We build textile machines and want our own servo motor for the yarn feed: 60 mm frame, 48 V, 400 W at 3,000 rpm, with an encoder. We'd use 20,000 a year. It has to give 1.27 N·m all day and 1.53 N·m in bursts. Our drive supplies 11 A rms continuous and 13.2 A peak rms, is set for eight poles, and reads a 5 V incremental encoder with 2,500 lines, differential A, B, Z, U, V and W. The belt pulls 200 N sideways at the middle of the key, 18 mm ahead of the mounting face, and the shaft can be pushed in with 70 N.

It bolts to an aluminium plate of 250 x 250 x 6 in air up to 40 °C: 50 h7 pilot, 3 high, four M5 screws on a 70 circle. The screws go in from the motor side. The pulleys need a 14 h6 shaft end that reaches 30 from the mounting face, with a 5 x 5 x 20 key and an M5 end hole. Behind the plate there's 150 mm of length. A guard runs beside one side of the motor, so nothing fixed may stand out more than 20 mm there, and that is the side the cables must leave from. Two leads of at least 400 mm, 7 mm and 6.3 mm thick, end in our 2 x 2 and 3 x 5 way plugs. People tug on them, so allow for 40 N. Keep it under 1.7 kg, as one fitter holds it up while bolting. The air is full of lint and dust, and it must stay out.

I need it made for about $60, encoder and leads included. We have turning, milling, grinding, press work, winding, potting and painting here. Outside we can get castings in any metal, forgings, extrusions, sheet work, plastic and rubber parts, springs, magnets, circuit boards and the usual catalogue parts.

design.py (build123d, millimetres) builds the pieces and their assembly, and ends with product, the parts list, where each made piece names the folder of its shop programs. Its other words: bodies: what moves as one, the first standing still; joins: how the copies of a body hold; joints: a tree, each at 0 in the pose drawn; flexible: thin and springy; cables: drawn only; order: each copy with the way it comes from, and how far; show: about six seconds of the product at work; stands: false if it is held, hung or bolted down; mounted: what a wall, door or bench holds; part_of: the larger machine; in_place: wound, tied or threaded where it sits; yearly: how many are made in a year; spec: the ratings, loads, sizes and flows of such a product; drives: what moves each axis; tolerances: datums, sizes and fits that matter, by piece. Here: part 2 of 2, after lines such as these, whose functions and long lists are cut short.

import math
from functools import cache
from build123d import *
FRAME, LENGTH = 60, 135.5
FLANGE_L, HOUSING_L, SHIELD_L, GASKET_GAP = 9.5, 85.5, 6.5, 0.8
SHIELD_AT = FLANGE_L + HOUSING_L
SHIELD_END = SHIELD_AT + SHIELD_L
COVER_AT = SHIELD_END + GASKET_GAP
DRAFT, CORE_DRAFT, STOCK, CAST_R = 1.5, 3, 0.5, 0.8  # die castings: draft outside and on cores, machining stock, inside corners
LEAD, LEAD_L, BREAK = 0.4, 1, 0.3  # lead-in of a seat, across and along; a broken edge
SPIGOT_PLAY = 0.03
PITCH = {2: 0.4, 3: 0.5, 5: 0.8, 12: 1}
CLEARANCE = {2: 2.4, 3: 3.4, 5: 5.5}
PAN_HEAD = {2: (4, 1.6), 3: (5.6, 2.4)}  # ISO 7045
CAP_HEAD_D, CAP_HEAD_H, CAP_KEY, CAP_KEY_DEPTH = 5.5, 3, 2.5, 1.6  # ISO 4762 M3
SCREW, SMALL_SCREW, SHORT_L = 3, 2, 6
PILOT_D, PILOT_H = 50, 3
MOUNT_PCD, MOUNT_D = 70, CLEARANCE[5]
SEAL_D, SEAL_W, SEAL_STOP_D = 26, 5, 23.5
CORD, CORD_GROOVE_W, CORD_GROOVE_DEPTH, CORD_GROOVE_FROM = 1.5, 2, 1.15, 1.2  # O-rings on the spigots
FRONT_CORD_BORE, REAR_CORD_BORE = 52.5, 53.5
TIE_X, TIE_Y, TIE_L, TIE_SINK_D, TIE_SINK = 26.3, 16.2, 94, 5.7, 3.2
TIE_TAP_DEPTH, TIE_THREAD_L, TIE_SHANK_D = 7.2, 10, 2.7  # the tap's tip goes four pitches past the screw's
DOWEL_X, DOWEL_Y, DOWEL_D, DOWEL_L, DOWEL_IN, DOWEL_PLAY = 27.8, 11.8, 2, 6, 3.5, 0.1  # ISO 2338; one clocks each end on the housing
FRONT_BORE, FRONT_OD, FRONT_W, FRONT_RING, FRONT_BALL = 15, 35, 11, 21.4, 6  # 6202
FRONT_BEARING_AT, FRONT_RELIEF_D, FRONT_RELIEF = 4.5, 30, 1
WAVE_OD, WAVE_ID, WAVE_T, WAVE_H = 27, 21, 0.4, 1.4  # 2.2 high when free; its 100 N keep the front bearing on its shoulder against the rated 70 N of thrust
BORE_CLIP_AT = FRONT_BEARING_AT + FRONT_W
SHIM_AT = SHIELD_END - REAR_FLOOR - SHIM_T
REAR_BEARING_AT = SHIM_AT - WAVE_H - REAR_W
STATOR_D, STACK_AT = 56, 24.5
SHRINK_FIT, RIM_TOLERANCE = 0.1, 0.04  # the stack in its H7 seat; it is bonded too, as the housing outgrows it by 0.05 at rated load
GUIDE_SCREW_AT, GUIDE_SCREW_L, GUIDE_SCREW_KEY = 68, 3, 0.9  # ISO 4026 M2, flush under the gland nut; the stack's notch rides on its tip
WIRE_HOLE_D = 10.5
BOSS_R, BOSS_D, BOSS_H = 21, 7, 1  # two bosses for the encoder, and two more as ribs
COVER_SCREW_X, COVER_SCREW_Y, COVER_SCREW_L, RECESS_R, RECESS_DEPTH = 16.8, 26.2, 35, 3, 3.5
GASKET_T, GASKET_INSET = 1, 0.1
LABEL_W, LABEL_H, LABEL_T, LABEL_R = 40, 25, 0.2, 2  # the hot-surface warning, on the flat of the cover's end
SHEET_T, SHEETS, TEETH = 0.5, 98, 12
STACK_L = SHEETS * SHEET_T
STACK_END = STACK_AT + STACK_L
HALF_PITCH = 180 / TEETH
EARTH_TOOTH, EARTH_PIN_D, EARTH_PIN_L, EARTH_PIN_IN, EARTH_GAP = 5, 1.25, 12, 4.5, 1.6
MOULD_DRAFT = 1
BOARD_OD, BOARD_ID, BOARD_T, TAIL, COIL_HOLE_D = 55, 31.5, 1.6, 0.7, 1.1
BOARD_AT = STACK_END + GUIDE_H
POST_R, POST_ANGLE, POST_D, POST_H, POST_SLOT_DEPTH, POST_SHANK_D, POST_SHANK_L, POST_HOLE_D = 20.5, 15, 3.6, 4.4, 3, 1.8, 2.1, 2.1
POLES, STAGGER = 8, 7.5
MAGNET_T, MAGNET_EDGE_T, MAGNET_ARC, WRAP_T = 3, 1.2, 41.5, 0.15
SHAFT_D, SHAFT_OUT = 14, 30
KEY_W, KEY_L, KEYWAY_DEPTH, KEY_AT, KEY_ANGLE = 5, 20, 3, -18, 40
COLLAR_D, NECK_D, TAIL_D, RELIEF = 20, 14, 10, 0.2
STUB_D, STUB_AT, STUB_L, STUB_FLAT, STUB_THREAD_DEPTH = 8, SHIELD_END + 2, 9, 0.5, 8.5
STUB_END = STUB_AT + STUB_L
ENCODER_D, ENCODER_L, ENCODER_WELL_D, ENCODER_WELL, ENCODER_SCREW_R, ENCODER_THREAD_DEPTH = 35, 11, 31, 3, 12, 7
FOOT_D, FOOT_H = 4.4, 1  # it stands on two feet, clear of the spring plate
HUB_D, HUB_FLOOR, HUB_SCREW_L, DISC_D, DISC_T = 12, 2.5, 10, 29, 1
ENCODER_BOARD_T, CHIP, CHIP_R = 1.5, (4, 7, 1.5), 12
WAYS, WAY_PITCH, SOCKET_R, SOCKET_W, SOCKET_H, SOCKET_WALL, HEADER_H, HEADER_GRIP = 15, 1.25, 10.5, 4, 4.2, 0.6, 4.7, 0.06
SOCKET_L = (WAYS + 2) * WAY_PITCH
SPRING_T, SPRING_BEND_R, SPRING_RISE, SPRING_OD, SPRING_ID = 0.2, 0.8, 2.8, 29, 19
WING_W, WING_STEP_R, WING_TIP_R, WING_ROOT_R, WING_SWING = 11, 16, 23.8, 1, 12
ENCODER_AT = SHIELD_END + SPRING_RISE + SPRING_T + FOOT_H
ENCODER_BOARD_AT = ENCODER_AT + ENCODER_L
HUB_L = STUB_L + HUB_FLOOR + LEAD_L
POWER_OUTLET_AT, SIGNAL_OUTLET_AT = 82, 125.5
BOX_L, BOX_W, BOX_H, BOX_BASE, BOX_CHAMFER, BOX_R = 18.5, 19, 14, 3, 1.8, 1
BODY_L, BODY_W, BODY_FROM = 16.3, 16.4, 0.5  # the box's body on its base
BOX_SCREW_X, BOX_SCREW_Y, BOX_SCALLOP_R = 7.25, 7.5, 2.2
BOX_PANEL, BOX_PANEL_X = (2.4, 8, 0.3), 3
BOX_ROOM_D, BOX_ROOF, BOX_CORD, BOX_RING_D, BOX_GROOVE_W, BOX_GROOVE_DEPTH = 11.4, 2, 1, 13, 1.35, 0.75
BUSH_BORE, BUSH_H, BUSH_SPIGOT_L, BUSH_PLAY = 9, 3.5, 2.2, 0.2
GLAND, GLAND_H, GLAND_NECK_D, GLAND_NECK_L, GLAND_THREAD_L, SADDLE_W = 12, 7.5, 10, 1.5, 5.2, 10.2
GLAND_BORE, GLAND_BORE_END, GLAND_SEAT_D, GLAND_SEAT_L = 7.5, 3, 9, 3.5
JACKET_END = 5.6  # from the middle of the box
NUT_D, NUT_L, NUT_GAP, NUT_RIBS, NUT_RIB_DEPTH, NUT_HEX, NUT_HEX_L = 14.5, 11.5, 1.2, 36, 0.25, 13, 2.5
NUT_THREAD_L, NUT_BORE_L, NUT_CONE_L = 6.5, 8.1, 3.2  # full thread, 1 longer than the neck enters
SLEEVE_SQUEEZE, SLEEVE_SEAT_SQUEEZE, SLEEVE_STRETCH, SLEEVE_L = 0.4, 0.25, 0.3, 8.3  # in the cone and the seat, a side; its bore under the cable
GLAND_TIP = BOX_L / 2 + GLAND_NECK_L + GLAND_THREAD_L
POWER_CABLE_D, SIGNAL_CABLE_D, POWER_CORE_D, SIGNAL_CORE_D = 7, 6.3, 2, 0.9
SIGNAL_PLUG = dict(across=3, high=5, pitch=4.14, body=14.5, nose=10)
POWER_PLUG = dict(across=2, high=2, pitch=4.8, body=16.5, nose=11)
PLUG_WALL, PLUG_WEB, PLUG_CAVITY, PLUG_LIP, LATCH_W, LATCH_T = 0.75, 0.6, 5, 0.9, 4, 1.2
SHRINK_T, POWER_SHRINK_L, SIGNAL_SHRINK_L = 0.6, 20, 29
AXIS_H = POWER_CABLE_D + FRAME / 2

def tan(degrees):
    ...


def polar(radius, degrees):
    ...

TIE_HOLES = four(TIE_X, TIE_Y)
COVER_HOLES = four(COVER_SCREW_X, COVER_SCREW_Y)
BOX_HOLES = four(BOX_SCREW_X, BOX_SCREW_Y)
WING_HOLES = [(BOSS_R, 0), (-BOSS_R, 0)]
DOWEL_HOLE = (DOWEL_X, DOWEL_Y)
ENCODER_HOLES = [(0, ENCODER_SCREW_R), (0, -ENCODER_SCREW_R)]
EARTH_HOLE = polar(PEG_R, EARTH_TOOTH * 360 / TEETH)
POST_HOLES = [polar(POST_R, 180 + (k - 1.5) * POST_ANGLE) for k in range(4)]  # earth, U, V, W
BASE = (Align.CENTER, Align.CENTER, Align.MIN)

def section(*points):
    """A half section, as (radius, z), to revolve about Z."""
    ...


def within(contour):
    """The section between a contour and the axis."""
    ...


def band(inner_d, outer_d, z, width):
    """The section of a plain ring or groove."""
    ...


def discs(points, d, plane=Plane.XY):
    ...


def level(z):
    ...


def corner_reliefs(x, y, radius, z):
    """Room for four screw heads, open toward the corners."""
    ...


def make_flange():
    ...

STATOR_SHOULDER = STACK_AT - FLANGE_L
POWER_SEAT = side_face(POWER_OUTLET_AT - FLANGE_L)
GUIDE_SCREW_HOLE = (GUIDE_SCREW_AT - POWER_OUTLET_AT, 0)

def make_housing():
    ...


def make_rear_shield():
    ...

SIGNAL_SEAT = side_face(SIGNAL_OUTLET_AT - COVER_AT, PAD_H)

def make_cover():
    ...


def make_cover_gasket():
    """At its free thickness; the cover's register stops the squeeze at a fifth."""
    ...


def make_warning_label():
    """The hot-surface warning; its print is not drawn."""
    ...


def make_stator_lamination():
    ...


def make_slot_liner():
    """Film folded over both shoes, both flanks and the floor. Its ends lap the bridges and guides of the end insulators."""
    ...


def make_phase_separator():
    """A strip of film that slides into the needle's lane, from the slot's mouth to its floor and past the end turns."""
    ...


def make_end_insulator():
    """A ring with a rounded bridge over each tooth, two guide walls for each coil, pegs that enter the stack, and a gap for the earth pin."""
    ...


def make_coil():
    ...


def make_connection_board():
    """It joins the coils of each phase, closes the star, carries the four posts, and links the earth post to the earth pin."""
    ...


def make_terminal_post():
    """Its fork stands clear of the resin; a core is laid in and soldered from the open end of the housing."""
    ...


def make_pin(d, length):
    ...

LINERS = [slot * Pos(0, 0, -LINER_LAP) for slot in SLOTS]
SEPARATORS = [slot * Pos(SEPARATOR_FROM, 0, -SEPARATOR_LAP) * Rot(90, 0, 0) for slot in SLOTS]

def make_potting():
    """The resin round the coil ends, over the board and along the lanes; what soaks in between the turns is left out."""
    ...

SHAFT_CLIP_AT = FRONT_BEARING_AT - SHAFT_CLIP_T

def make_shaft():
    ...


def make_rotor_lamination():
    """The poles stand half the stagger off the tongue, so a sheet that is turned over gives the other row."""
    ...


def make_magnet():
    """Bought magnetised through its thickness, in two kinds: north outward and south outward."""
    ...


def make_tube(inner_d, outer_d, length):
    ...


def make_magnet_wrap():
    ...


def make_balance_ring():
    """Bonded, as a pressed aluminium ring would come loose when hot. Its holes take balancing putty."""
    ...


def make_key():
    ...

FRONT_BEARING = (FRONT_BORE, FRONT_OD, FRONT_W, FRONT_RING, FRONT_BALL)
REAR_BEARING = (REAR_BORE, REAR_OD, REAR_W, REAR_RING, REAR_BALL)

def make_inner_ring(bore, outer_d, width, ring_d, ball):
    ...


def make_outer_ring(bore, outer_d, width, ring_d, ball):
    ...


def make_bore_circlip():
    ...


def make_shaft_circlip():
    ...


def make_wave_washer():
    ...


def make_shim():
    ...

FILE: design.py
def make_shaft_seal():
    """Case and lip, in parts of the room and of the width, with the garter spring."""
    r, room = FRONT_BORE / 2, (SEAL_D - FRONT_BORE) / 2
    case = [(0.93, 0), (1, 0.1), (1, 0.9), (0.93, 1), (0.76, 1), (0.72, 0.95), (0.72, 0.28)]
    lip = [(0.3, 0.28), (0.25, 0.42), (0.3, 0.56), (0.3, 0.76), (0.36, 0.8), (0.36, 0.88), (0.3, 0.95), (0.23, 0.95), (0, 0.72), (0.2, 0.28), (0.22, 0)]
    with BuildPart() as seal:
        revolve(section(*[(r + a * room, b * SEAL_W) for a, b in case], *[(r + a * SEAL_W, b * SEAL_W) for a, b in lip]), Axis.Z)
        with Locations((0, 0, 0.66 * SEAL_W)):
            Torus(r + 0.34 * SEAL_W, 0.07 * SEAL_W)
    return seal.part


def make_o_ring(bore, cord):
    with BuildPart() as ring:
        Torus((bore + cord) / 2, cord / 2)
    return ring.part


# ---------------------------------------------------------------- encoder


def make_encoder_body():
    with BuildPart() as body:
        revolve(band(HUB_D + RELIEF / 2, ENCODER_D, 0, ENCODER_L), Axis.Z)
        revolve(band(HUB_D, ENCODER_WELL_D, ENCODER_L, -ENCODER_WELL), Axis.Z, mode=Mode.SUBTRACT)
        extrude(discs(ENCODER_HOLES, FOOT_D), amount=-FOOT_H)
        extrude(discs(ENCODER_HOLES, SMALL_SCREW, level(-FOOT_H)), amount=ENCODER_THREAD_DEPTH, mode=Mode.SUBTRACT)
    return body.part


def make_encoder_hub():
    """The hollow hub with the code disc."""
    with BuildPart() as hub:
        revolve(band(CLEARANCE[SCREW], HUB_D, 0, HUB_L), Axis.Z)
        revolve(band(HUB_D, DISC_D, HUB_L, -DISC_T), Axis.Z)
        revolve(within([(STUB_D / 2 + BREAK, 0), (STUB_D / 2 + SPIGOT_PLAY / 2, BREAK), (STUB_D / 2 + SPIGOT_PLAY / 2, HUB_L - HUB_FLOOR)]), Axis.Z, mode=Mode.SUBTRACT)
        with Locations((STUB_D / 2 - STUB_FLAT + SPIGOT_PLAY, 0, STUB_L / 2)):
            Box(2 * STUB_FLAT, STUB_D / 2, STUB_L - HUB_FLOOR, align=(Align.MIN, Align.CENTER, Align.MIN))
    return hub.part


def header_outline(grip=0):
    """The encoder's plug with its key, or the room for it in the socket."""
    with BuildSketch() as header:
        Rectangle(SOCKET_W - 2 * SOCKET_WALL + grip, SOCKET_L - 2 * SOCKET_WALL + grip)
        Rectangle(SOCKET_W / 2, 2 * WAY_PITCH, align=(Align.MIN, Align.CENTER))
    return header.sketch


def make_encoder_board():
    """The ring board with the reading head, the line drivers and a keyed 15-way socket."""
    with BuildPart() as board:
        revolve(band(HUB_D, ENCODER_D, 0, ENCODER_BOARD_T), Axis.Z)
        with Locations(level(ENCODER_BOARD_T)):
            with PolarLocations(CHIP_R, 4, -75, 200):
                Box(*CHIP, align=BASE)
            with Locations((-SOCKET_R, 0)):
                Box(SOCKET_W, SOCKET_L, SOCKET_H, align=BASE)
        with BuildSketch(level(ENCODER_BOARD_T + SOCKET_WALL)):
            with Locations((-SOCKET_R, 0)):
                add(header_outline())
        extrude(amount=HEADER_H, mode=Mode.SUBTRACT)
    return board.part


def make_encoder_plug():
    with BuildPart() as plug:
        extrude(header_outline(HEADER_GRIP), amount=HEADER_H)
        extrude(discs([(0, (k - (WAYS - 1) / 2) * WAY_PITCH) for k in range(WAYS)], SIGNAL_CORE_D + RELIEF / 2, level(HEADER_H)), amount=-HEADER_H / 2, mode=Mode.SUBTRACT)
    return plug.part


def spring_plan():
    """A ring with two wings, whose slots set the commutation zero."""
    with BuildSketch() as plan:
        Circle(SPRING_OD / 2)
        Rectangle(FRAME, WING_W)
        fillet([v for v in plan.vertices() if abs(v.X) < SPRING_OD / 2], WING_ROOT_R)
        Circle(WING_TIP_R, mode=Mode.INTERSECT)
        Circle(SPRING_ID / 2, mode=Mode.SUBTRACT)
        with Locations(*ENCODER_HOLES):
            Circle(CLEARANCE[SMALL_SCREW] / 2, mode=Mode.SUBTRACT)
        for middle in (0, 180):
            SlotArc(Edge.make_circle(BOSS_R, start_angle=middle - WING_SWING / 2, end_angle=middle + WING_SWING / 2), CLEARANCE[SCREW], mode=Mode.SUBTRACT)
    return plan.sketch


def make_spring_plate():
    """Stiff in turning. Along the axis the ring bends between wings and feet: 0.3 takes 4.5 N and 200 MPa.
    That covers its own step, held to 0.1, and the turned lengths of flange, housing, shield and shaft, held to 0.03 each."""
    half = [(WING_TIP_R, SPRING_T / 2), (WING_STEP_R, SPRING_T / 2), (WING_STEP_R, SPRING_RISE + SPRING_T / 2)]
    with BuildPart() as plate:
        with BuildSketch(Plane.XZ):
            with BuildLine():
                FilletPolyline(*half, *[(-x, z) for x, z in half[::-1]], radius=SPRING_BEND_R + SPRING_T / 2)
            trace(line_width=SPRING_T)
        extrude(amount=SPRING_OD, both=True)
        extrude(spring_plan(), amount=2 * SPRING_RISE, mode=Mode.INTERSECT)
    return plate.part


# ---------------------------------------------------------------- cable outlets

GLAND_PLANE = Plane((0, 0, GLAND_H), x_dir=(0, 0, 1), z_dir=(-1, 0, 0))
GLAND_SEAT = [(GLAND_SEAT_D / 2 + BREAK, GLAND_TIP), (GLAND_SEAT_D / 2, GLAND_TIP - LEAD_L), (GLAND_SEAT_D / 2, GLAND_TIP - GLAND_SEAT_L)]
BOX_GROOVE = (BOX_RING_D + BOX_CORD - BOX_GROOVE_W, BOX_RING_D + BOX_CORD + BOX_GROOVE_W)


def box_room():
    """The section of the room in which the cores turn."""
    return within([(BOX_ROOM_D / 2, 0), (BOX_ROOM_D / 2 - (BOX_H - BOX_ROOF) * tan(CORE_DRAFT), BOX_H - BOX_ROOF, BOX_R)])


def along_neck(contour):
    """The body within a contour, about the axis of the neck."""
    with BuildPart() as body:
        revolve(GLAND_PLANE * within(contour), Axis(GLAND_PLANE.origin, GLAND_PLANE.z_dir))
    return body.part


def neck_core():
    mouth = (GLAND_BORE - STOCK) / 2
    return along_neck([(mouth - GLAND_TIP * tan(CORE_DRAFT), 0), (mouth, GLAND_TIP)])


def box_casting():
    """The outlet box as it leaves the die. It is of metal, as plastic would creep under its four small screws."""
    thread_from = BOX_L / 2 + GLAND_NECK_L
    neck = [(GLAND_NECK_D / 2, 0), (GLAND_NECK_D / 2, thread_from - LEAD), (GLAND / 2, thread_from + LEAD), (GLAND / 2, GLAND_TIP - LEAD), (GLAND / 2 - LEAD, GLAND_TIP)]
    saddle = [(-BOX_L / 2, 0), (-BOX_L / 4, 0), (-BOX_L / 4, GLAND_H), (-BOX_L / 2 - GLAND_H * tan(DRAFT), GLAND_H)]  # it carries the neck
    with BuildPart() as box:
        with BuildSketch(level(BOX_BASE)):
            with Locations((BODY_FROM - BOX_L / 2, 0)):
                Rectangle(BODY_L, BODY_W, align=(Align.MIN, Align.CENTER))
        extrude(amount=BOX_H - BOX_BASE, taper=DRAFT)
        chamfer(box.faces().sort_by(Axis.Z)[-1].edges().sort_by(Axis.X)[1:], BOX_CHAMFER)
        extrude(corner_reliefs(BOX_SCREW_X, BOX_SCREW_Y, BOX_SCALLOP_R, BOX_BASE), amount=BOX_H, taper=-DRAFT, mode=Mode.SUBTRACT)
        with BuildSketch():
            RectangleRounded(BOX_L, BOX_W, BOX_R)
        extrude(amount=BOX_BASE, taper=DRAFT)
        extrude(section(*saddle).moved(Pos(0, -SADDLE_W / 2)), amount=SADDLE_W, dir=(0, 1, 0))
        add(along_neck(neck))
        with BuildSketch(level(BOX_H)):
            with Locations((BOX_PANEL_X, 0)):
                Rectangle(*BOX_PANEL[:2])
        extrude(amount=-BOX_PANEL[2], taper=5 * CORE_DRAFT, mode=Mode.SUBTRACT)
        revolve(box_room(), Axis.Z, mode=Mode.SUBTRACT)
        add(neck_core(), mode=Mode.SUBTRACT)
    return box.part


def make_outlet_box():
    with BuildPart() as box:
        add(box_casting())
        add(along_neck([(GLAND_BORE / 2, GLAND_BORE_END), (GLAND_BORE / 2, GLAND_TIP)]), mode=Mode.SUBTRACT)
        add(along_neck(GLAND_SEAT), mode=Mode.SUBTRACT)
        revolve(band(*BOX_GROOVE, 0, BOX_GROOVE_DEPTH), Axis.Z, mode=Mode.SUBTRACT)
        extrude(discs(BOX_HOLES, CLEARANCE[SMALL_SCREW]), amount=BOX_BASE, mode=Mode.SUBTRACT)
    return box.part


def make_wire_bush():
    """It keeps the cores off the edges of the wire hole. Its shoulder lies on the frame, and the box's taper holds it down."""
    rim, spigot, bore = (BOX_ROOM_D - BUSH_PLAY) / 2, (WIRE_HOLE_D - BUSH_PLAY) / 2, BUSH_BORE / 2
    lean = tan(MOULD_DRAFT / 2)
    with BuildPart() as bush:
        revolve(section(
            (bore, BUSH_H), (rim - BUSH_H * tan(CORE_DRAFT), BUSH_H), (rim, 0), (spigot, 0),
            (spigot - BUSH_SPIGOT_L * lean, -BUSH_SPIGOT_L), (bore + (BUSH_H + BUSH_SPIGOT_L) * lean, -BUSH_SPIGOT_L)), Axis.Z)
    return bush.part


NUT_CONE = [(GLAND_SEAT_D / 2 + LEAD, NUT_BORE_L), (GLAND_BORE / 2, NUT_BORE_L + NUT_CONE_L)]
NUT_TAP_R = (GLAND - PITCH[GLAND]) / 2
NUT_INSIDE = [(GLAND / 2 + BREAK, 0), (NUT_TAP_R, 2 * LEAD), (NUT_TAP_R, NUT_BORE_L, LEAD), *NUT_CONE, (GLAND_BORE / 2 - SPIGOT_PLAY, NUT_L)]


def nut_moulding():
    """A ribbed cap nut whose cone squeezes the sleeve onto the cable."""
    with BuildPart() as nut:
        with BuildSketch():
            with BuildLine():
                Polyline(*[polar(NUT_D / 2 - NUT_RIB_DEPTH * (k % 2), k * 180 / NUT_RIBS) for k in range(2 * NUT_RIBS)], close=True)
            make_face()
        extrude(amount=NUT_L - NUT_HEX_L, taper=MOULD_DRAFT / 2)
        with BuildSketch(level(NUT_L - NUT_HEX_L)):
            RegularPolygon(NUT_HEX / 2, 6, major_radius=False)
            Circle(NUT_D / 2 - LEAD, mode=Mode.INTERSECT)
        extrude(amount=NUT_HEX_L, taper=2 * MOULD_DRAFT)
        revolve(within(NUT_INSIDE), Axis.Z, mode=Mode.SUBTRACT)
    return nut.part


def make_gland_nut():
    with BuildPart() as nut:
        add(nut_moulding())
        extrude(discs([(0, 0)], GLAND), amount=NUT_THREAD_L, mode=Mode.SUBTRACT)
    return nut.part


SLEEVE_FROM = GLAND_TIP - GLAND_SEAT_L - BOX_L / 2 - NUT_GAP  # its foot, from the nut's open end


def make_gland_sleeve(cable_d):
    """At its free size: the cable stretches its bore, the seat squeezes its foot, and the nut's cone its nose. It holds the jacket with over 50 N."""
    (wide, cone_from), (narrow, cone_to) = NUT_CONE
    slope, start = (wide - narrow) / (cone_to - cone_from), cone_from - SLEEVE_FROM
    bore, rim, cone = (cable_d - SLEEVE_STRETCH) / 2, GLAND_SEAT_D / 2 + SLEEVE_SEAT_SQUEEZE, wide + SLEEVE_SQUEEZE
    with BuildPart() as sleeve:
        revolve(section((bore, 0), (rim, 0), (rim, start + (cone - rim) / slope), (cone - (SLEEVE_L - start) * slope, SLEEVE_L), (bore, SLEEVE_L)), Axis.Z)
    return sleeve.part


def make_power_gland_sleeve():
    return make_gland_sleeve(POWER_CABLE_D)


def make_signal_gland_sleeve():
    return make_gland_sleeve(SIGNAL_CABLE_D)


# ---------------------------------------------------------------- plugs and screws


def plug_ways(across, high, pitch, **_):
    return [((i - (across - 1) / 2) * pitch, (k - (high - 1) / 2) * pitch) for k in range(high) for i in range(across)]


def make_plug(across, high, pitch, body, nose):
    """A latching crimp plug, with the wires entering at z = 0 and a guard round each contact."""
    ways, wide = plug_ways(across, high, pitch), across * pitch + 2 * PLUG_WALL
    with BuildPart() as plug:
        Box(wide, high * pitch + 2 * PLUG_WALL, body, align=BASE)
        Box(wide, high * pitch + 2 * (PLUG_WALL + PLUG_LIP), PLUG_LIP, align=BASE)  # a lip to pull it by
        with BuildSketch(level(body)):
            with Locations(*ways[1:]):
                RectangleRounded(pitch - PLUG_WEB, pitch - PLUG_WEB, BREAK)
            with Locations(ways[0]):  # the rounded guard keys it
                RectangleRounded(pitch - PLUG_WEB, pitch - PLUG_WEB, pitch / 3)
        extrude(amount=nose)
        extrude(discs(ways, pitch / 2, level(body + nose)), amount=-nose, mode=Mode.SUBTRACT)
        extrude(discs(ways, pitch - 2 * PLUG_WEB), amount=PLUG_CAVITY, mode=Mode.SUBTRACT)
        x, t, root, tip = wide / 2, LATCH_T, 0.6 * body, body + nose / 4
        latch = [(x, root), (x + t, root), (x + 1.5 * t, t), (x + 2.5 * t, t), (x + 2 * t, root), (x + 1.5 * t, tip), (x, tip), (x, tip - t), (x + t / 2, tip - t), (x + t / 2, root + 2 * t), (x, root + 2 * t)]
        extrude(section(*latch), amount=LATCH_W / 2, both=True)
    return plug.part


def make_shrink_sleeve(cable_d, length):
    return make_tube(cable_d, cable_d + 2 * SHRINK_T, length)


def shank(d, length):
    return [(0.38 * d, -length), (d / 2, 0.12 * d - length), (d / 2, 0)]


def make_pan_screw(d, length):
    head_d, head_h = PAN_HEAD[d]
    with BuildPart() as screw:
        revolve(within([*shank(d, length), (head_d / 2, 0), (head_d / 2, 0.45 * head_h), (0.29 * head_d, head_h)]), Axis.Z)
        with BuildSketch(level(head_h)):
            Rectangle(head_d / 2, d / 5)
            Rectangle(d / 5, head_d / 2)
        extrude(amount=-0.6 * head_h, mode=Mode.SUBTRACT)
    return screw.part


def make_guide_screw():
    with BuildPart() as screw:
        revolve(within(shank(SMALL_SCREW, GUIDE_SCREW_L)), Axis.Z)
        with BuildSketch():
            RegularPolygon(GUIDE_SCREW_KEY / 2, 6, major_radius=False)
        extrude(amount=-0.4 * GUIDE_SCREW_L, mode=Mode.SUBTRACT)
    return screw.part


CAP_HEAD = [(CAP_HEAD_D / 2, 0), (CAP_HEAD_D / 2, CAP_HEAD_H - BREAK), (CAP_HEAD_D / 2 - BREAK, CAP_HEAD_H)]
TIE_NECK = [(TIE_SHANK_D / 2, -RELIEF), (TIE_SHANK_D / 2 + RELIEF, 0)]


def socket_screw(contour):
    with BuildPart() as screw:
        revolve(within([*contour, *CAP_HEAD]), Axis.Z)
        with BuildSketch(level(CAP_HEAD_H)):
            RegularPolygon(CAP_KEY / 2, 6, major_radius=False)
        extrude(amount=-CAP_KEY_DEPTH, mode=Mode.SUBTRACT)
    return screw.part


def make_cap_screw(length):
    return socket_screw(shank(SCREW, length))


def make_tie_screw():
    """Longer than the M3 screws of ISO 4762. Its shank has the pitch diameter, and only its tip is rolled."""
    thread_end = TIE_THREAD_L - TIE_L
    return socket_screw([(SCREW / 2, -TIE_L), (SCREW / 2, thread_end), (TIE_SHANK_D / 2, thread_end), *TIE_NECK])


# ---------------------------------------------------------------- places

MOTOR = Plane((0, 0, AXIS_H), x_dir=(0, 1, 0), z_dir=(1, 0, 0)).location
OVER = Rot(180, 0, 0)


def fixed(z, x=0, y=0):
    return MOTOR * Pos(x, y, z)


def turning(z):
    return MOTOR * Rot(0, 0, 90 + KEY_ANGLE) * Pos(0, 0, z)


def spot(place, *point):
    return (place * Pos(*point)).position


OUTLETS = [fixed(FLANGE_L) * POWER_SEAT.location, fixed(COVER_AT) * SIGNAL_SEAT.location]
NUTS = [outlet * GLAND_PLANE.location * Pos(0, 0, BOX_L / 2 + NUT_GAP) for outlet in OUTLETS]
CORE_GAP, CORES_AT = 1.05 * POWER_CORE_D, BOARD_AT + BOARD_T + POST_H - POST_SLOT_DEPTH + POWER_CORE_D / 2
CORE_ENTRIES = [(LEAD_L - STATOR_D / 2, (1.5 - k) * CORE_GAP) for k in range(len(POST_HOLES))]  # where the cores fan out, inside the wall
POSTS = [fixed(BOARD_AT + BOARD_T, x, y) * Rot(0, 0, math.degrees(math.atan2(y - v, x - u))) for (x, y), (u, v) in zip(POST_HOLES, CORE_ENTRIES)]
MAGNET_PLACES = [turning(STACK_AT + row * STACK_L / 2) * Rot(0, 0, k * 360 / POLES + (0.5 - row) * STAGGER) for row in (0, 1) for k in range(POLES)]
HEADER = fixed(ENCODER_BOARD_AT + ENCODER_BOARD_T + SOCKET_WALL, -SOCKET_R)


def lying(x, y, heading, lean, across, high, pitch, **_):
    height = polar(high * pitch / 2 + PLUG_WALL + PLUG_LIP, lean)[0] + abs(polar(across * pitch / 2 + PLUG_WALL, lean)[1])
    return Plane((x, y, height), x_dir=(*polar(1, heading - 90), 0), z_dir=(*polar(1, heading), 0)).location * Rot(0, 0, lean)


SIGNAL_PLUG_PLACE = lying(-105, 37, 195, -14, **SIGNAL_PLUG)
POWER_PLUG_PLACE = lying(-106, 58, 173, 0, **POWER_PLUG)
POWER_SHRINK = Plane((-72, 52, POWER_CABLE_D / 2 + SHRINK_T), z_dir=(*polar(1, 176), 0)).location
SIGNAL_SHRINK = Plane((-58, 42.5, 11), z_dir=(*polar(1, 182), 0)).location

# ---------------------------------------------------------------- cables


def bent(corners, radius):
    """Points and directions along straight runs that are joined by arcs."""
    with BuildLine() as line:
        FilletPolyline(*corners, radius=radius)
    wire = line.wire()
    back = (wire @ 0 - Vector(corners[0])).length > LEAD
    marks = sorted({0.0, 1.0, *(round(wire.param_at_point(e @ t), 6) for e in wire.edges().filter_by(GeomType.CIRCLE) for t in (0, 0.5, 1))}, reverse=back)
    return [(wire @ t, (wire % t) * (-1 if back else 1)) for t in marks]


def draped(start, points, end):
    """A cable that leaves and arrives along the Z of two places, and passes through points between them."""
    first, last = ((p.position, p.z_axis.direction) for p in (start, end))
    spots = [first[0], *map(Vector, points), last[0]]
    return [first, *[(b, (b - a).normalized() * (c - b).length + (c - b).normalized() * (b - a).length) for a, b, c in zip(spots, spots[1:], spots[2:])], last]


def cable(d, colour, way):
    return {"d": d, "finish": f"{colour} plastic", "through": [["frame", [round(v, 2) for v in at], [round(v, 3) for v in along.normalized()]] for at, along in way]}


def jacket(d, nut, points, shrink, shrink_l):
    inside = [(spot(nut, 0, 0, JACKET_END - BOX_L / 2 - NUT_GAP), nut.z_axis.direction)]
    return cable(d, "black", inside + draped(nut * Pos(0, 0, NUT_L + LEAD_L), points, shrink) + [(spot(shrink, 0, 0, shrink_l), shrink.z_axis.direction)])


def tails(d, colours, shrink, shrink_l, plug, ways, gather):
    """The cores from a shrink sleeve into the ways of a plug."""
    side = Plane(spot(shrink, 0, 0, shrink_l), x_dir=(0, 0, 1), z_dir=shrink.z_axis.direction).location * Rot(0, 0, 90)
    return [cable(d, colour, [*draped(side * Pos(x * gather, y * gather), [], plug * Pos(x, y, -LEAD)), (spot(plug, x, y, PLUG_CAVITY), plug.z_axis.direction)]) for colour, (x, y) in zip(colours, ways)]


POWER_COLOURS = ["green", "red", "yellow", "blue"]  # earth, U, V, W
# Pins 1 to 15: shield, +5 V, 0 V, A+, Z-, U+, Z+, U-, B+, V+, W+, W-, B-, A-, V-
SIGNAL_COLOURS = ["light grey", "red", "black", "green", "yellow", "brown", "yellow", "brown", "white", "grey", "orange", "orange", "white", "green", "grey"]
POWER_DRAPE = [(46, -41, 36.5), (34, -48, 35), (25, -61, 32), (26, -78, 27), (36, -97, 21), (55, -112, 15), (85, -117, 9), (114, -110, 5.5), (135, -94, 3.6),
               (146, -72, 3.5), (148, -52, 3.5), (145, -34, 3.5), (133, -5, 3.5), (108, 22, 3.5), (70, 42, 3.5), (25, 48, 3.5), (-19, 48.5, 3.5), (-41, 50, 3.6)]
SIGNAL_DRAPE = [(95.5, -41.5, 33.5), (88.5, -43, 27), (76, -45, 24), (62, -48, 24), (46, -50.5, 23.5), (34, -52, 18), (33, -55, 8.5), (44, -59, 3.6), (62, -66, 3.2), (85, -79, 3.2), (104, -85, 3.2), (123, -80, 3.2),
                (135, -65, 3.2), (136, -49, 3.2), (132, -35, 3.2), (120, -9, 3.2), (98, 15, 3.2), (65, 33, 3.2), (22, 40, 4.5), (-18, 42.5, 9), (-38, 42.7, 10.5)]


SIGNAL_LOOP = [(-FRAME / 2, 0), (-18, 0), (-12.6, 18), (10.8, 18), (18, 0), (HUB_D / 2, 0)]  # slack to lift the cover and draw the plug


def beside(corners, offset):
    """The corners of a run that keeps offset to the left of another."""
    ways = [(Vector(b) - Vector(a)).normalized() for a, b in zip(corners, corners[1:])]
    lefts = [Vector(-way.Y, way.X) for way in ways]
    return [tuple(Vector(p) + (a + b) * offset / (1 + a.dot(b)))[:2] for p, a, b in zip(corners, lefts[:1] + lefts, lefts + lefts[-1:])]


def power_cores():
    """From the end of the jacket, side by side through the housing's wall, and straight to the posts."""
    radius, box, turn = 3.1 * POWER_CORE_D, OUTLETS[0], CORES_AT - POWER_OUTLET_AT
    cores = []
    for colour, (x, y), hole in zip(POWER_COLOURS, CORE_ENTRIES, POST_HOLES):
        across, high = (y, GLAND_H + CORE_GAP / 3) if abs(y) < CORE_GAP else (math.copysign(CORE_GAP, y), GLAND_H - CORE_GAP / 2)
        way = [spot(box, -JACKET_END, across, high), spot(box, turn, y, high), spot(fixed(CORES_AT), x, y), spot(fixed(CORES_AT), *hole)]
        cores.append(cable(POWER_CORE_D, colour, bent(way, radius)))
    return cores


def signal_cores():
    """From the end of the jacket through the cover's wall, round a loop, and fanning out to the encoder's plug."""
    gap, radius, box = 1.1 * SIGNAL_CORE_D, 3.4 * SIGNAL_CORE_D, OUTLETS[1]
    cores = []
    for k, colour in enumerate(SIGNAL_COLOURS):
        column, row, pin = (2 - k // 3) * gap, (k % 3 - 1) * gap, (k - (WAYS - 1) / 2) * WAY_PITCH
        turn = WIRE_HOLE_D / 5 + row
        loop = beside(SIGNAL_LOOP, column)[1:]
        plan = [*loop, (1.5 * radius - SOCKET_R, pin)] if pin else loop[:-1]
        way = [spot(box, -JACKET_END, column, GLAND_H + row), spot(box, turn, column, GLAND_H + row),
               *[spot(fixed(SIGNAL_OUTLET_AT + turn), *p) for p in [*plan, (-SOCKET_R, pin)]], spot(HEADER, 0, pin, HEADER_H / 2)]
        cores.append(cable(SIGNAL_CORE_D, colour, bent(way, radius)))
    return cores


if __name__ == "__main__":
    stator_sheet, rotor_sheet, liner, insulator, coil = make_stator_lamination(), make_rotor_lamination(), make_slot_liner(), make_end_insulator(), make_coil()
    magnet, balance_ring, outlet_box, gland_nut, box_ring = make_magnet(), make_balance_ring(), make_outlet_box(), make_gland_nut(), make_o_ring(BOX_RING_D, BOX_CORD)
    tie_screw, cover_screw, wire_bush = make_tie_screw(), make_cap_screw(COVER_SCREW_L), make_wire_bush()
    separator, post, dowel = make_phase_separator(), make_terminal_post(), make_pin(DOWEL_D, DOWEL_L)
    short_screw, small_screw = make_pan_screw(SCREW, SHORT_L), make_pan_screw(SMALL_SCREW, SHORT_L)
    assembly = Compound(children=[
        fixed(0) * make_flange(),  # Flange-1
        fixed(FLANGE_L) * make_housing(),  # Housing-1
        fixed(SHIELD_AT) * make_rear_shield(),  # Rear shield-1
        fixed(SHIELD_END - (GASKET_T - GASKET_GAP) / 2) * make_cover_gasket(),  # Cover gasket-1
        fixed(COVER_AT) * make_cover(),  # Cover-1
        fixed(LENGTH) * make_warning_label(),  # Warning label-1
        *[fixed(STACK_AT + k * SHEET_T) * stator_sheet for k in range(SHEETS)],  # Stator lamination
        *[fixed(STACK_AT) * place * liner for place in LINERS],  # Slot liner
        *[fixed(STACK_AT) * place * separator for place in SEPARATORS],  # Phase separator
        fixed(STACK_AT) * OVER * insulator,  # End insulator-1
        fixed(STACK_END) * insulator,  # End insulator-2
        *[fixed(STACK_AT) * Rot(0, 0, 2 * k * HALF_PITCH) * coil for k in range(TEETH)],  # Coil
        fixed(BOARD_AT) * make_connection_board(),  # Connection board-1
        *[place * post for place in POSTS],  # Terminal post
        fixed(STACK_END - EARTH_PIN_IN, *EARTH_HOLE) * make_pin(EARTH_PIN_D, EARTH_PIN_L),  # Earth pin-1
        fixed(STACK_AT) * make_potting(),  # Potting-1
        turning(0) * make_shaft(),  # Shaft-1
        turning(KEY_AT) * Plane((SHAFT_D / 2 - KEYWAY_DEPTH, 0, 0), x_dir=(0, 0, 1), z_dir=(1, 0, 0)).location * make_key(),  # Key-1
        *[turning(STACK_AT + k * SHEET_T) * rotor_sheet for k in range(SHEETS // 2)],  # Rotor lamination

        *[turning(STACK_AT + (k + 1) * SHEET_T) * OVER * rotor_sheet for k in range(SHEETS // 2, SHEETS)],  # Rotor lamination
        *[place * magnet for place in MAGNET_PLACES[::2]],  # North magnet
        *[place * magnet for place in MAGNET_PLACES[1::2]],  # South magnet
        turning(STACK_AT) * make_magnet_wrap(),  # Magnet wrap-1
        turning(STACK_AT) * OVER * balance_ring,  # Balance ring-1
        turning(STACK_END) * balance_ring,  # Balance ring-2
        turning(FRONT_BEARING_AT) * make_inner_ring(*FRONT_BEARING),  # Front bearing inner ring-1
        fixed(FRONT_BEARING_AT) * make_outer_ring(*FRONT_BEARING),  # Front bearing outer ring-1
        turning(REAR_BEARING_AT) * make_inner_ring(*REAR_BEARING),  # Rear bearing inner ring-1
        fixed(REAR_BEARING_AT) * make_outer_ring(*REAR_BEARING),  # Rear bearing outer ring-1
        fixed(BORE_CLIP_AT) * make_bore_circlip(),  # Bore circlip-1
        turning(SHAFT_CLIP_AT) * make_shaft_circlip(),  # Shaft circlip-1
        fixed(SHIM_AT - WAVE_H) * make_wave_washer(),  # Wave washer-1
        fixed(SHIM_AT) * make_shim(),  # Shim-1
        fixed(-PILOT_H) * make_shaft_seal(),  # Shaft seal-1
        fixed(FLANGE_L + CORD_GROOVE_FROM + CORD_GROOVE_W / 2) * make_o_ring(FRONT_CORD_BORE, CORD),  # Front O-ring-1
        fixed(SHIELD_AT - CORD_GROOVE_FROM - CORD_GROOVE_W / 2) * make_o_ring(REAR_CORD_BORE, CORD),  # Rear O-ring-1
        *[fixed(SHIELD_END - TIE_SINK, *hole) * tie_screw for hole in TIE_HOLES],  # Tie screw
        *[fixed(z, *DOWEL_HOLE) * dowel for z in (FLANGE_L + DOWEL_IN - DOWEL_L, SHIELD_AT - DOWEL_IN)],  # Dowel
        OUTLETS[0] * Pos(*GUIDE_SCREW_HOLE) * make_guide_screw(),  # Guide screw-1
        fixed(SHIELD_END) * make_spring_plate(),  # Spring plate-1
        fixed(ENCODER_AT) * make_encoder_body(),  # Encoder body-1
        turning(STUB_AT) * make_encoder_hub(),  # Encoder hub-1
        fixed(ENCODER_BOARD_AT) * make_encoder_board(),  # Encoder board-1
        HEADER * make_encoder_plug(),  # Encoder plug-1
        turning(STUB_AT + HUB_L) * make_cap_screw(HUB_SCREW_L),  # Hub screw-1
        *[fixed(SHIELD_END + SPRING_RISE, *hole) * OVER * small_screw for hole in ENCODER_HOLES],  # Encoder screw
        *[fixed(SHIELD_END + SPRING_T, *hole) * short_screw for hole in WING_HOLES],  # Wing screw
        *[fixed(LENGTH - RECESS_DEPTH, *hole) * cover_screw for hole in COVER_HOLES],  # Cover screw
        *[outlet * outlet_box for outlet in OUTLETS],  # Outlet box
        *[outlet * wire_bush for outlet in OUTLETS],  # Wire bush
        *[outlet * Pos(0, 0, BOX_GROOVE_DEPTH / 2) * box_ring for outlet in OUTLETS],  # Outlet O-ring
        *[outlet * Pos(*hole, BOX_BASE) * small_screw for outlet in OUTLETS for hole in BOX_HOLES],  # Outlet screw
        *[nut * gland_nut for nut in NUTS],  # Gland nut
        NUTS[0] * Pos(0, 0, SLEEVE_FROM) * make_power_gland_sleeve(),  # Power gland sleeve-1
        NUTS[1] * Pos(0, 0, SLEEVE_FROM) * make_signal_gland_sleeve(),  # Signal gland sleeve-1
        POWER_SHRINK * make_shrink_sleeve(POWER_CABLE_D, POWER_SHRINK_L),  # Power shrink sleeve-1
        SIGNAL_SHRINK * make_shrink_sleeve(SIGNAL_CABLE_D, SIGNAL_SHRINK_L),  # Signal shrink sleeve-1
        POWER_PLUG_PLACE * make_plug(**POWER_PLUG),  # Power plug-1
        SIGNAL_PLUG_PLACE * make_plug(**SIGNAL_PLUG),  # Signal plug-1
    ])


def copies(name, count):
    return [f"{name}-{k + 1}" for k in range(count)]


def thread(d, start, end, male=False):
    return {"male": male, "d": d, "pitch": PITCH[d], "from": list(start), "to": list(end)}


def put(names, way, travel):
    return {"put": [names] if isinstance(names, str) else names, "from": way, "travel": travel}


REAR, FRONT, SIDE = [1, 0, 0], [-1, 0, 0], [0, -1, 0]
STATOR_SHEETS, ROTOR_SHEETS, COILS = copies("Stator lamination", SHEETS), copies("Rotor lamination", SHEETS), copies("Coil", TEETH)
MAGNETS = [name for pair in zip(copies("North magnet", POLES), copies("South magnet", POLES)) for name in pair]  # the front row, then the rear
TERMINAL_POSTS = copies("Terminal post", len(POST_HOLES))
OUTLET_SCREWS = copies("Outlet screw", 8)
# Screws that go in with a medium thread locker, by the piece that has the thread. It also seals those that reach into the housing
LOCKED = {
    "Flange-1": copies("Tie screw", 4), "Housing-1": [*OUTLET_SCREWS[:4], "Guide screw-1"], "Rear shield-1": [*copies("Cover screw", 4), *copies("Wing screw", 2)],
    "Cover-1": OUTLET_SCREWS[4:], "Shaft-1": ["Hub screw-1"], "Encoder body-1": copies("Encoder screw", 2),
}
# The poles alternate, and a north pole lies in line with the shaft's key and flat. The encoder's U edge is ordered to suit.
ENCODER = "incremental optical encoder 35 mm, hollow hub 8, 2500 lines, A B Z U V W line driver, 4 pole pairs, U edge set to a north pole at the hub's flat, 5 V 0.2 A, to 105 C"
MAGNET = f"arc magnet NdFeB N48SH, {MAGNET_ARC} degrees, {MAGNET_T} thick, {STACK_L / 2} long, nickel plated, magnetised through its thickness"

product = {
    "name": "Brushless servo motor with encoder, 60 mm frame, 48 V, 400 W",
    "yearly": 20000,
    "pieces": {
        "Flange": {"folder": "flange", "material": "aluminium A380", "finish": "black paint",
                   "threads": [thread(SCREW, (*p, FLANGE_L), (*p, FLANGE_L - TIE_TAP_DEPTH)) for p in TIE_HOLES]},
        "Housing": {"folder": "housing", "material": "aluminium 6063-T6", "finish": "black paint"},
        "Rear shield": {"folder": "rear_shield", "material": "aluminium A380", "finish": "black paint"},
        "Cover": {"folder": "cover", "material": "aluminium A380", "finish": "black paint"},
        "Cover gasket": {"folder": "cover_gasket", "material": "rubber NBR", "finish": "dark grey rubber"},
        "Warning label": {"bought": f"polyester label {LABEL_W} x {LABEL_H}, {LABEL_T} thick, yellow, printed with the hot-surface sign ISO 7010-W017 and 'HOT - LET COOL BEFORE TOUCHING', self-adhesive, to 120 C", "material": "PET", "finish": "yellow plastic", "grams": 0.3},
        "Stator lamination": {"folder": "stator_lamination", "material": "electrical steel M400-50A", "finish": "steel"},
        "Slot liner": {"folder": "slot_liner", "material": "PET", "finish": "white plastic", "flexible": True},
        "Phase separator": {"folder": "phase_separator", "material": "PET", "finish": "white plastic", "flexible": True},
        "End insulator": {"folder": "end_insulator", "material": "PBT-GF30 V0", "finish": "black plastic"},
        "Coil": {"folder": "coil", "material": "copper", "finish": "copper", "flexible": True},  # soft enamelled wire; its enamel is not drawn
        "Connection board": {"folder": "connection_board", "material": "FR4", "finish": "green plastic"},
        "Terminal post": {"bought": "forked solder terminal, tinned brass, shank 1.8, for 1.5 mm2, 20 A", "material": "brass, tinned", "finish": "tin", "grams": 0.25},
        "Earth pin": {"bought": f"knurled press-fit contact pin {EARTH_PIN_D} x {EARTH_PIN_L}, tinned brass", "material": "brass, tinned", "finish": "tin", "grams": 0.12},
        "Potting": {"bought": "epoxy potting resin, class B, thermally conductive", "material": "epoxy resin", "finish": "#8a5a2b plastic", "grams": 45},
        "Shaft": {"folder": "shaft", "material": "steel C45", "finish": "bright steel"},
        "Key": {"bought": "parallel key DIN6885 A 5 x 5 x 20, steel C45", "material": "steel C45", "finish": "bright steel", "grams": 3.7},
        "Rotor lamination": {"folder": "rotor_lamination", "material": "electrical steel M400-50A", "finish": "steel"},
        "North magnet": {"bought": f"{MAGNET}, north outward, marked red", "material": "neodymium", "finish": "nickel", "grams": 4.2},
        "South magnet": {"bought": f"{MAGNET}, south outward", "material": "neodymium", "finish": "nickel", "grams": 4.2},
        "Magnet wrap": {"bought": "resin-bonded glass fibre banding tape 0.15", "material": "glass fibre", "finish": "#d8d2a8 plastic", "grams": 1.3},
        "Balance ring": {"folder": "balance_ring", "material": "aluminium 6061-T6", "finish": "aluminium"},
        "Front bearing inner ring": {"bought": "BEARING 6202"},
        "Front bearing outer ring": {"bought": "BEARING 6202"},
        "Rear bearing inner ring": {"bought": "BEARING 6001"},
        "Rear bearing outer ring": {"bought": "BEARING 6001"},
        "Bore circlip": {"bought": "bore circlip DIN 472 35 x 1.5, groove 37 x 1.6", "material": "spring steel", "finish": "blackened spring steel", "grams": 3.3},
        "Shaft circlip": {"bought": "shaft circlip DIN 471 15 x 1, groove 14.3 x 1.1", "material": "spring steel", "finish": "blackened spring steel", "grams": 0.7},
        "Wave washer": {"bought": "wave spring washer for bearing 6001, 27 x 21 x 0.4, 2.2 free, 100 N at 1.4", "material": "spring steel", "finish": "bright steel", "grams": 0.7, "flexible": True},
        "Shim": {"bought": "shim ring 20 x 28 x 0.5, steel, DIN 988", "material": "steel", "finish": "bright steel", "grams": 1.1},
        "Shaft seal": {"bought": "rotary shaft seal 15 x 26 x 5, type A, FKM, to 200 C", "material": "rubber FKM", "finish": "black rubber", "grams": 4},
        "Front O-ring": {"bought": f"ORING {FRONT_CORD_BORE}x{CORD}"},
        "Rear O-ring": {"bought": f"ORING {REAR_CORD_BORE}x{CORD}"},
        "Tie screw": {"folder": "tie_screw", "material": "bolt steel 23MnB4", "finish": "zinc steel", "threads": [thread(SCREW, (0, 0, -TIE_L), (0, 0, TIE_THREAD_L - TIE_L), male=True)]},
        "Dowel": {"bought": f"ISO2338 {DOWEL_D}x{DOWEL_L}"},
        "Guide screw": {"bought": f"ISO4026 M2x{GUIDE_SCREW_L}"},
        "Spring plate": {"folder": "spring_plate", "material": "stainless spring steel 301", "finish": "stainless steel"},
        "Encoder body": {"bought": ENCODER, "material": "aluminium", "finish": "aluminium", "grams": 22, "threads": [thread(SMALL_SCREW, (*p, -FOOT_H), (*p, ENCODER_THREAD_DEPTH - FOOT_H)) for p in ENCODER_HOLES]},
        "Encoder hub": {"bought": ENCODER, "material": "stainless steel", "finish": "stainless steel", "grams": 8},
        "Encoder board": {"bought": ENCODER, "material": "FR4", "finish": "green plastic", "grams": 4},
        "Encoder plug": {"bought": "keyed crimp plug, 15 ways in a row, 1.25 pitch, 1 A", "material": "PA6", "finish": "white plastic", "grams": 0.4},
        "Hub screw": {"bought": f"ISO4762 M3x{HUB_SCREW_L}"},
        "Encoder screw": {"bought": f"ISO7045 M2x{SHORT_L}"},
        "Wing screw": {"bought": f"ISO7045 M3x{SHORT_L}"},
        "Cover screw": {"bought": f"ISO4762 M3x{COVER_SCREW_L}"},
        "Outlet box": {"folder": "outlet_box", "material": "aluminium A380", "finish": "black paint",
                       "threads": [thread(GLAND, (-GLAND_TIP, 0, GLAND_H), (GLAND_THREAD_L - GLAND_TIP, 0, GLAND_H), male=True)]},
        "Wire bush": {"folder": "wire_bush", "material": "PA6", "finish": "white plastic"},
        "Outlet O-ring": {"bought": f"ORING {BOX_RING_D}x{BOX_CORD}"},
        "Outlet screw": {"bought": f"ISO7045 M2x{SHORT_L}"},
        "Gland nut": {"folder": "gland_nut", "material": "PA6", "finish": "black plastic", "threads": [thread(GLAND, (0, 0, 0), (0, 0, NUT_THREAD_L))]},
        "Power gland sleeve": {"folder": "power_gland_sleeve", "material": "rubber EPDM", "finish": "black rubber"},
        "Signal gland sleeve": {"folder": "signal_gland_sleeve", "material": "rubber EPDM", "finish": "black rubber"},
        "Power shrink sleeve": {"bought": "heat-shrink sleeve 9.5, 20 long", "material": "polyolefin", "finish": "black plastic", "grams": 0.3},
        "Signal shrink sleeve": {"bought": "heat-shrink sleeve 9.5, 29 long", "material": "polyolefin", "finish": "black plastic", "grams": 0.4},
        "Power plug": {"bought": "latching power plug, 2 x 2 ways, crimp contacts, 15 A", "material": "PA6", "finish": "black plastic", "grams": 3.5},
        "Signal plug": {"bought": "latching signal plug, 3 x 5 ways, 4.14 pitch, crimp contacts", "material": "PA6", "finish": "black plastic", "grams": 7},
    },
    "bodies": {
        "frame": ["Flange-1"],
        "rotor": ["Shaft-1", "Key-1", *ROTOR_SHEETS, *MAGNETS, "Magnet wrap-1", *copies("Balance ring", 2), "Front bearing inner ring-1", "Rear bearing inner ring-1", "Shaft circlip-1", "Encoder hub-1", "Hub screw-1"],
    },
    "joins": [
        *[[a, b, "glue"] for a, b in zip(STATOR_SHEETS, STATOR_SHEETS[1:])],  # the sheets carry a bonding varnish
        *[[sheet, "Housing-1", "press"] for sheet in STATOR_SHEETS[2:]],  # the heated housing is shrunk on
        *[[sheet, "Housing-1", "glue"] for sheet in STATOR_SHEETS[:2]],
        *[[film, "Potting-1", "glue"] for film in [*copies("Slot liner", TEETH), *copies("Phase separator", TEETH)]],
        *[[piece, "Potting-1", "glue"] for piece in [*COILS, *copies("End insulator", 2), "Connection board-1"]],
        *[[piece, "Connection board-1", "solder"] for piece in [*COILS, *TERMINAL_POSTS, "Earth pin-1"]],
        *[["Earth pin-1", sheet, "press"] for sheet in STATOR_SHEETS[1 - round(EARTH_PIN_IN / SHEET_T):]],
        *[[pin, "Housing-1", "press"] for pin in copies("Dowel", 2)],
        *[[piece, "Shaft-1", "glue"] for piece in [*ROTOR_SHEETS, *copies("Balance ring", 2)]],
        *[[magnet, f"Balance ring-{k // POLES + 1}", "glue"] for k, magnet in enumerate(MAGNETS)],
        *[["Magnet wrap-1", magnet, "glue"] for magnet in MAGNETS],
        *[[piece, "Shaft-1", "press"] for piece in ["Front bearing inner ring-1", "Rear bearing inner ring-1", "Key-1"]],
        ["Shaft circlip-1", "Shaft-1", "snap"],
        ["Bore circlip-1", "Flange-1", "snap"],
        ["Shaft seal-1", "Flange-1", "press"],
        ["Warning label-1", "Cover-1", "glue"],
        ["Encoder plug-1", "Encoder board-1", "press"],
        *[[screw, piece, "glue"] for piece, screws in LOCKED.items() for screw in screws],
    ],
    "joints": [{"name": "shaft", "type": "hinge", "on": "frame", "moves": "rotor", "at": [0, 0, AXIS_H], "axis": REAR}],
    "drives": [{"joint": "shaft", "by": ["Coil-1", "North magnet-1"], "rated": 1.27, "peak": 1.53, "speed": 3000 * 6, "brake": False}],
    # Rails, both from the outside inverter, which has the fuse, the current limit and the stop circuit:
    #   U, V, W: 48 V bus, 11 A rated, 13.2 A peak. Power plug, cores of 1.5 mm2, posts, connection board, two paths of two coils a phase, in star.
    #   Earth: the first core, to the first post; the board and the earth pin lead on to the stack, which is shrunk into the housing's bare bore.
    #   +5 V, 0.2 A: pins 2 and 3 of the signal plug, to the encoder's socket. A, B, Z, U, V and W return as six pairs; pin 1 is the shield.
    # There is no brake, fan, thermistor or separate Hall sensor; the inverter limits the heat by its current and time.
    # The rating holds on an aluminium plate of 250 x 250 x 6 in air of 40 C: 63 W of loss bring the frame to 97 C and the winding to 110.
    # Each core is one length from plug to terminal; its run inside the jacket and its stripped ends are not drawn
    "cables": [
        jacket(POWER_CABLE_D, NUTS[0], POWER_DRAPE, POWER_SHRINK, POWER_SHRINK_L),
        jacket(SIGNAL_CABLE_D, NUTS[1], SIGNAL_DRAPE, SIGNAL_SHRINK, SIGNAL_SHRINK_L),
        *power_cores(),
        *signal_cores(),
        *tails(POWER_CORE_D, POWER_COLOURS, POWER_SHRINK, POWER_SHRINK_L, POWER_PLUG_PLACE, plug_ways(**POWER_PLUG), 0.46),
        *tails(SIGNAL_CORE_D, SIGNAL_COLOURS, SIGNAL_SHRINK, SIGNAL_SHRINK_L, SIGNAL_PLUG_PLACE, plug_ways(**SIGNAL_PLUG), 0.24),
    ],
    # Each cable is threaded through its outlet before the nut is tightened. The power cores are soldered into their posts as soon as
    # the outlet is on, while the housing is open and has no rotor in it. Cables have no steps here
    "order": [
        {"group": "board", "steps": [{"put": ["Connection board-1"]}, put(TERMINAL_POSTS, REAR, 5)]},
        {"group": "stator", "steps": [
            {"put": STATOR_SHEETS[:1]},
            *[put(sheet, REAR, 5) for sheet in STATOR_SHEETS[1:]],
            put(copies("Slot liner", TEETH), REAR, 55),
            put("End insulator-1", FRONT, 10),
            put("End insulator-2", REAR, 10),
            put("Earth pin-1", REAR, 15),
            *[{"put": [coil], "in_place": "wound"} for coil in COILS],
            put(copies("Phase separator", TEETH), REAR, 65),
            put("@board", REAR, 10),
            {"put": ["Potting-1"], "in_place": "poured"},  # from the front, under vacuum, in a mould with a mandrel and with sockets that shut off the posts
        ]},
        {"group": "power outlet", "steps": [{"put": ["Outlet box-1"]}, put("Outlet O-ring-1", [0, 1, 0], 5), put("Power gland sleeve-1", FRONT, 15), put("Gland nut-1", FRONT, 15)]},
        {"group": "signal outlet", "steps": [{"put": ["Outlet box-2"]}, put("Outlet O-ring-2", [0, 1, 0], 5), put("Signal gland sleeve-1", FRONT, 15), put("Gland nut-2", FRONT, 15)]},
        {"group": "wound housing", "steps": [
            {"put": ["Housing-1"]},
            put("Guide screw-1", SIDE, 10),
            put("@stator", REAR, 85),  # cured, tested and cold, with the compound on its rim; the housing is at 175 C, and its bore 0.1 clear
            put("Dowel-1", FRONT, 10),
            put("Dowel-2", REAR, 10),
            put("Wire bush-1", SIDE, 10),
            put("@power outlet", SIDE, 20),
            put(OUTLET_SCREWS[:4], SIDE, 25),
        ]},
        {"group": "rotor", "steps": [
            {"put": ["Shaft-1"]},
            put("Balance ring-1", REAR, 95),
            *[put(sheet, REAR, STUB_END + LEAD_L - STACK_AT - k * SHEET_T) for k, sheet in enumerate(ROTOR_SHEETS)],
            put("Balance ring-2", REAR, 45),
            *[put(magnet, [round(v, 3) for v in place.x_axis.direction], 8) for magnet, place in zip(MAGNETS, MAGNET_PLACES)],  # each between two ridges
            {"put": ["Magnet wrap-1"], "in_place": "wound"},
            put(["Rear bearing inner ring-1", "Rear bearing outer ring-1"], REAR, 30),
        ]},
        {"group": "shield", "steps": [
            {"put": ["Rear shield-1"]},
            put("Rear O-ring-1", FRONT, 10),
            put("Shim-1", FRONT, 15),
            put("Wave washer-1", FRONT, 15),
        ]},
        {"group": "encoder", "steps": [
            {"put": ["Encoder body-1", "Encoder hub-1", "Encoder board-1"]},
            put("Spring plate-1", FRONT, 10),
            put(copies("Encoder screw", 2), FRONT, 15),
        ]},
        {"group": "cover", "steps": [{"put": ["Cover-1"]}, put("Wire bush-2", SIDE, 10), put("@signal outlet", SIDE, 20), put(OUTLET_SCREWS[4:], SIDE, 25)]},
        {"put": ["Flange-1"]},
        put(["Front bearing inner ring-1", "Front bearing outer ring-1"], REAR, 20),
        put("Bore circlip-1", REAR, 10),
        put("Front O-ring-1", REAR, 15),
        put("@rotor", REAR, 55),
        put("Shaft circlip-1", FRONT, 40),
        put("@wound housing", REAR, 110),
        put("@shield", REAR, 30),
        put(copies("Tie screw", 4), REAR, 115),
        put("@encoder", REAR, 20),
        put("Hub screw-1", REAR, 25),
        put(copies("Wing screw", 2), REAR, 30),
        put("Encoder plug-1", REAR, 10),
        put("Cover gasket-1", REAR, 30),
        put("@cover", REAR, 40),
        put(copies("Cover screw", 4), REAR, 50),
        put("Warning label-1", REAR, 10),
        put("Shaft seal-1", FRONT, 40),
        put("Key-1", [0, *polar(1, 90 + KEY_ANGLE)], 10),
        put(["Power shrink sleeve-1", "Signal shrink sleeve-1"], FRONT, 40),
        put(["Power plug-1", "Signal plug-1"], FRONT, 30),
    ],
    "show": [
        {"move": {"shaft": 90}, "seconds": 0.8},
        {"move": {"shaft": -90}, "seconds": 1},
        {"move": {"shaft": 1440}, "seconds": 3, "steady": True},
        {"move": {"shaft": 1080}, "seconds": 1.2},
    ],
    "stands": False,
    "mounted": ["Flange-1"],
    "part_of": "textile machine",
    "tolerances": {
        "Housing": {"features": [{"at": [STATOR_D / 2, 0, STATOR_SHOULDER + STACK_L / 2], "size": "H7"}]},
        "Stator lamination": {"features": [{"at": [(STATOR_D + SHRINK_FIT) / 2, 0, SHEET_T / 2], "size": [-RIM_TOLERANCE, RIM_TOLERANCE]}]},
    },
    "spec": {
        "grams": 1330,
        "volts": 48,
        "watts": 400,
        "mates": [["Flange-1", f"PCD {MOUNT_PCD}"]],
        "loads": [
            {"joint": "shaft", "newton_metres": 1.53},
            {"on": "Shaft-1", "newtons": 200, "way": [0, 0, -1], "at": [KEY_AT, 0, AXIS_H]},
            {"on": "Shaft-1", "newtons": 70, "way": REAR, "at": [-SHAFT_OUT, 0, AXIS_H]},
        ],
    },
}
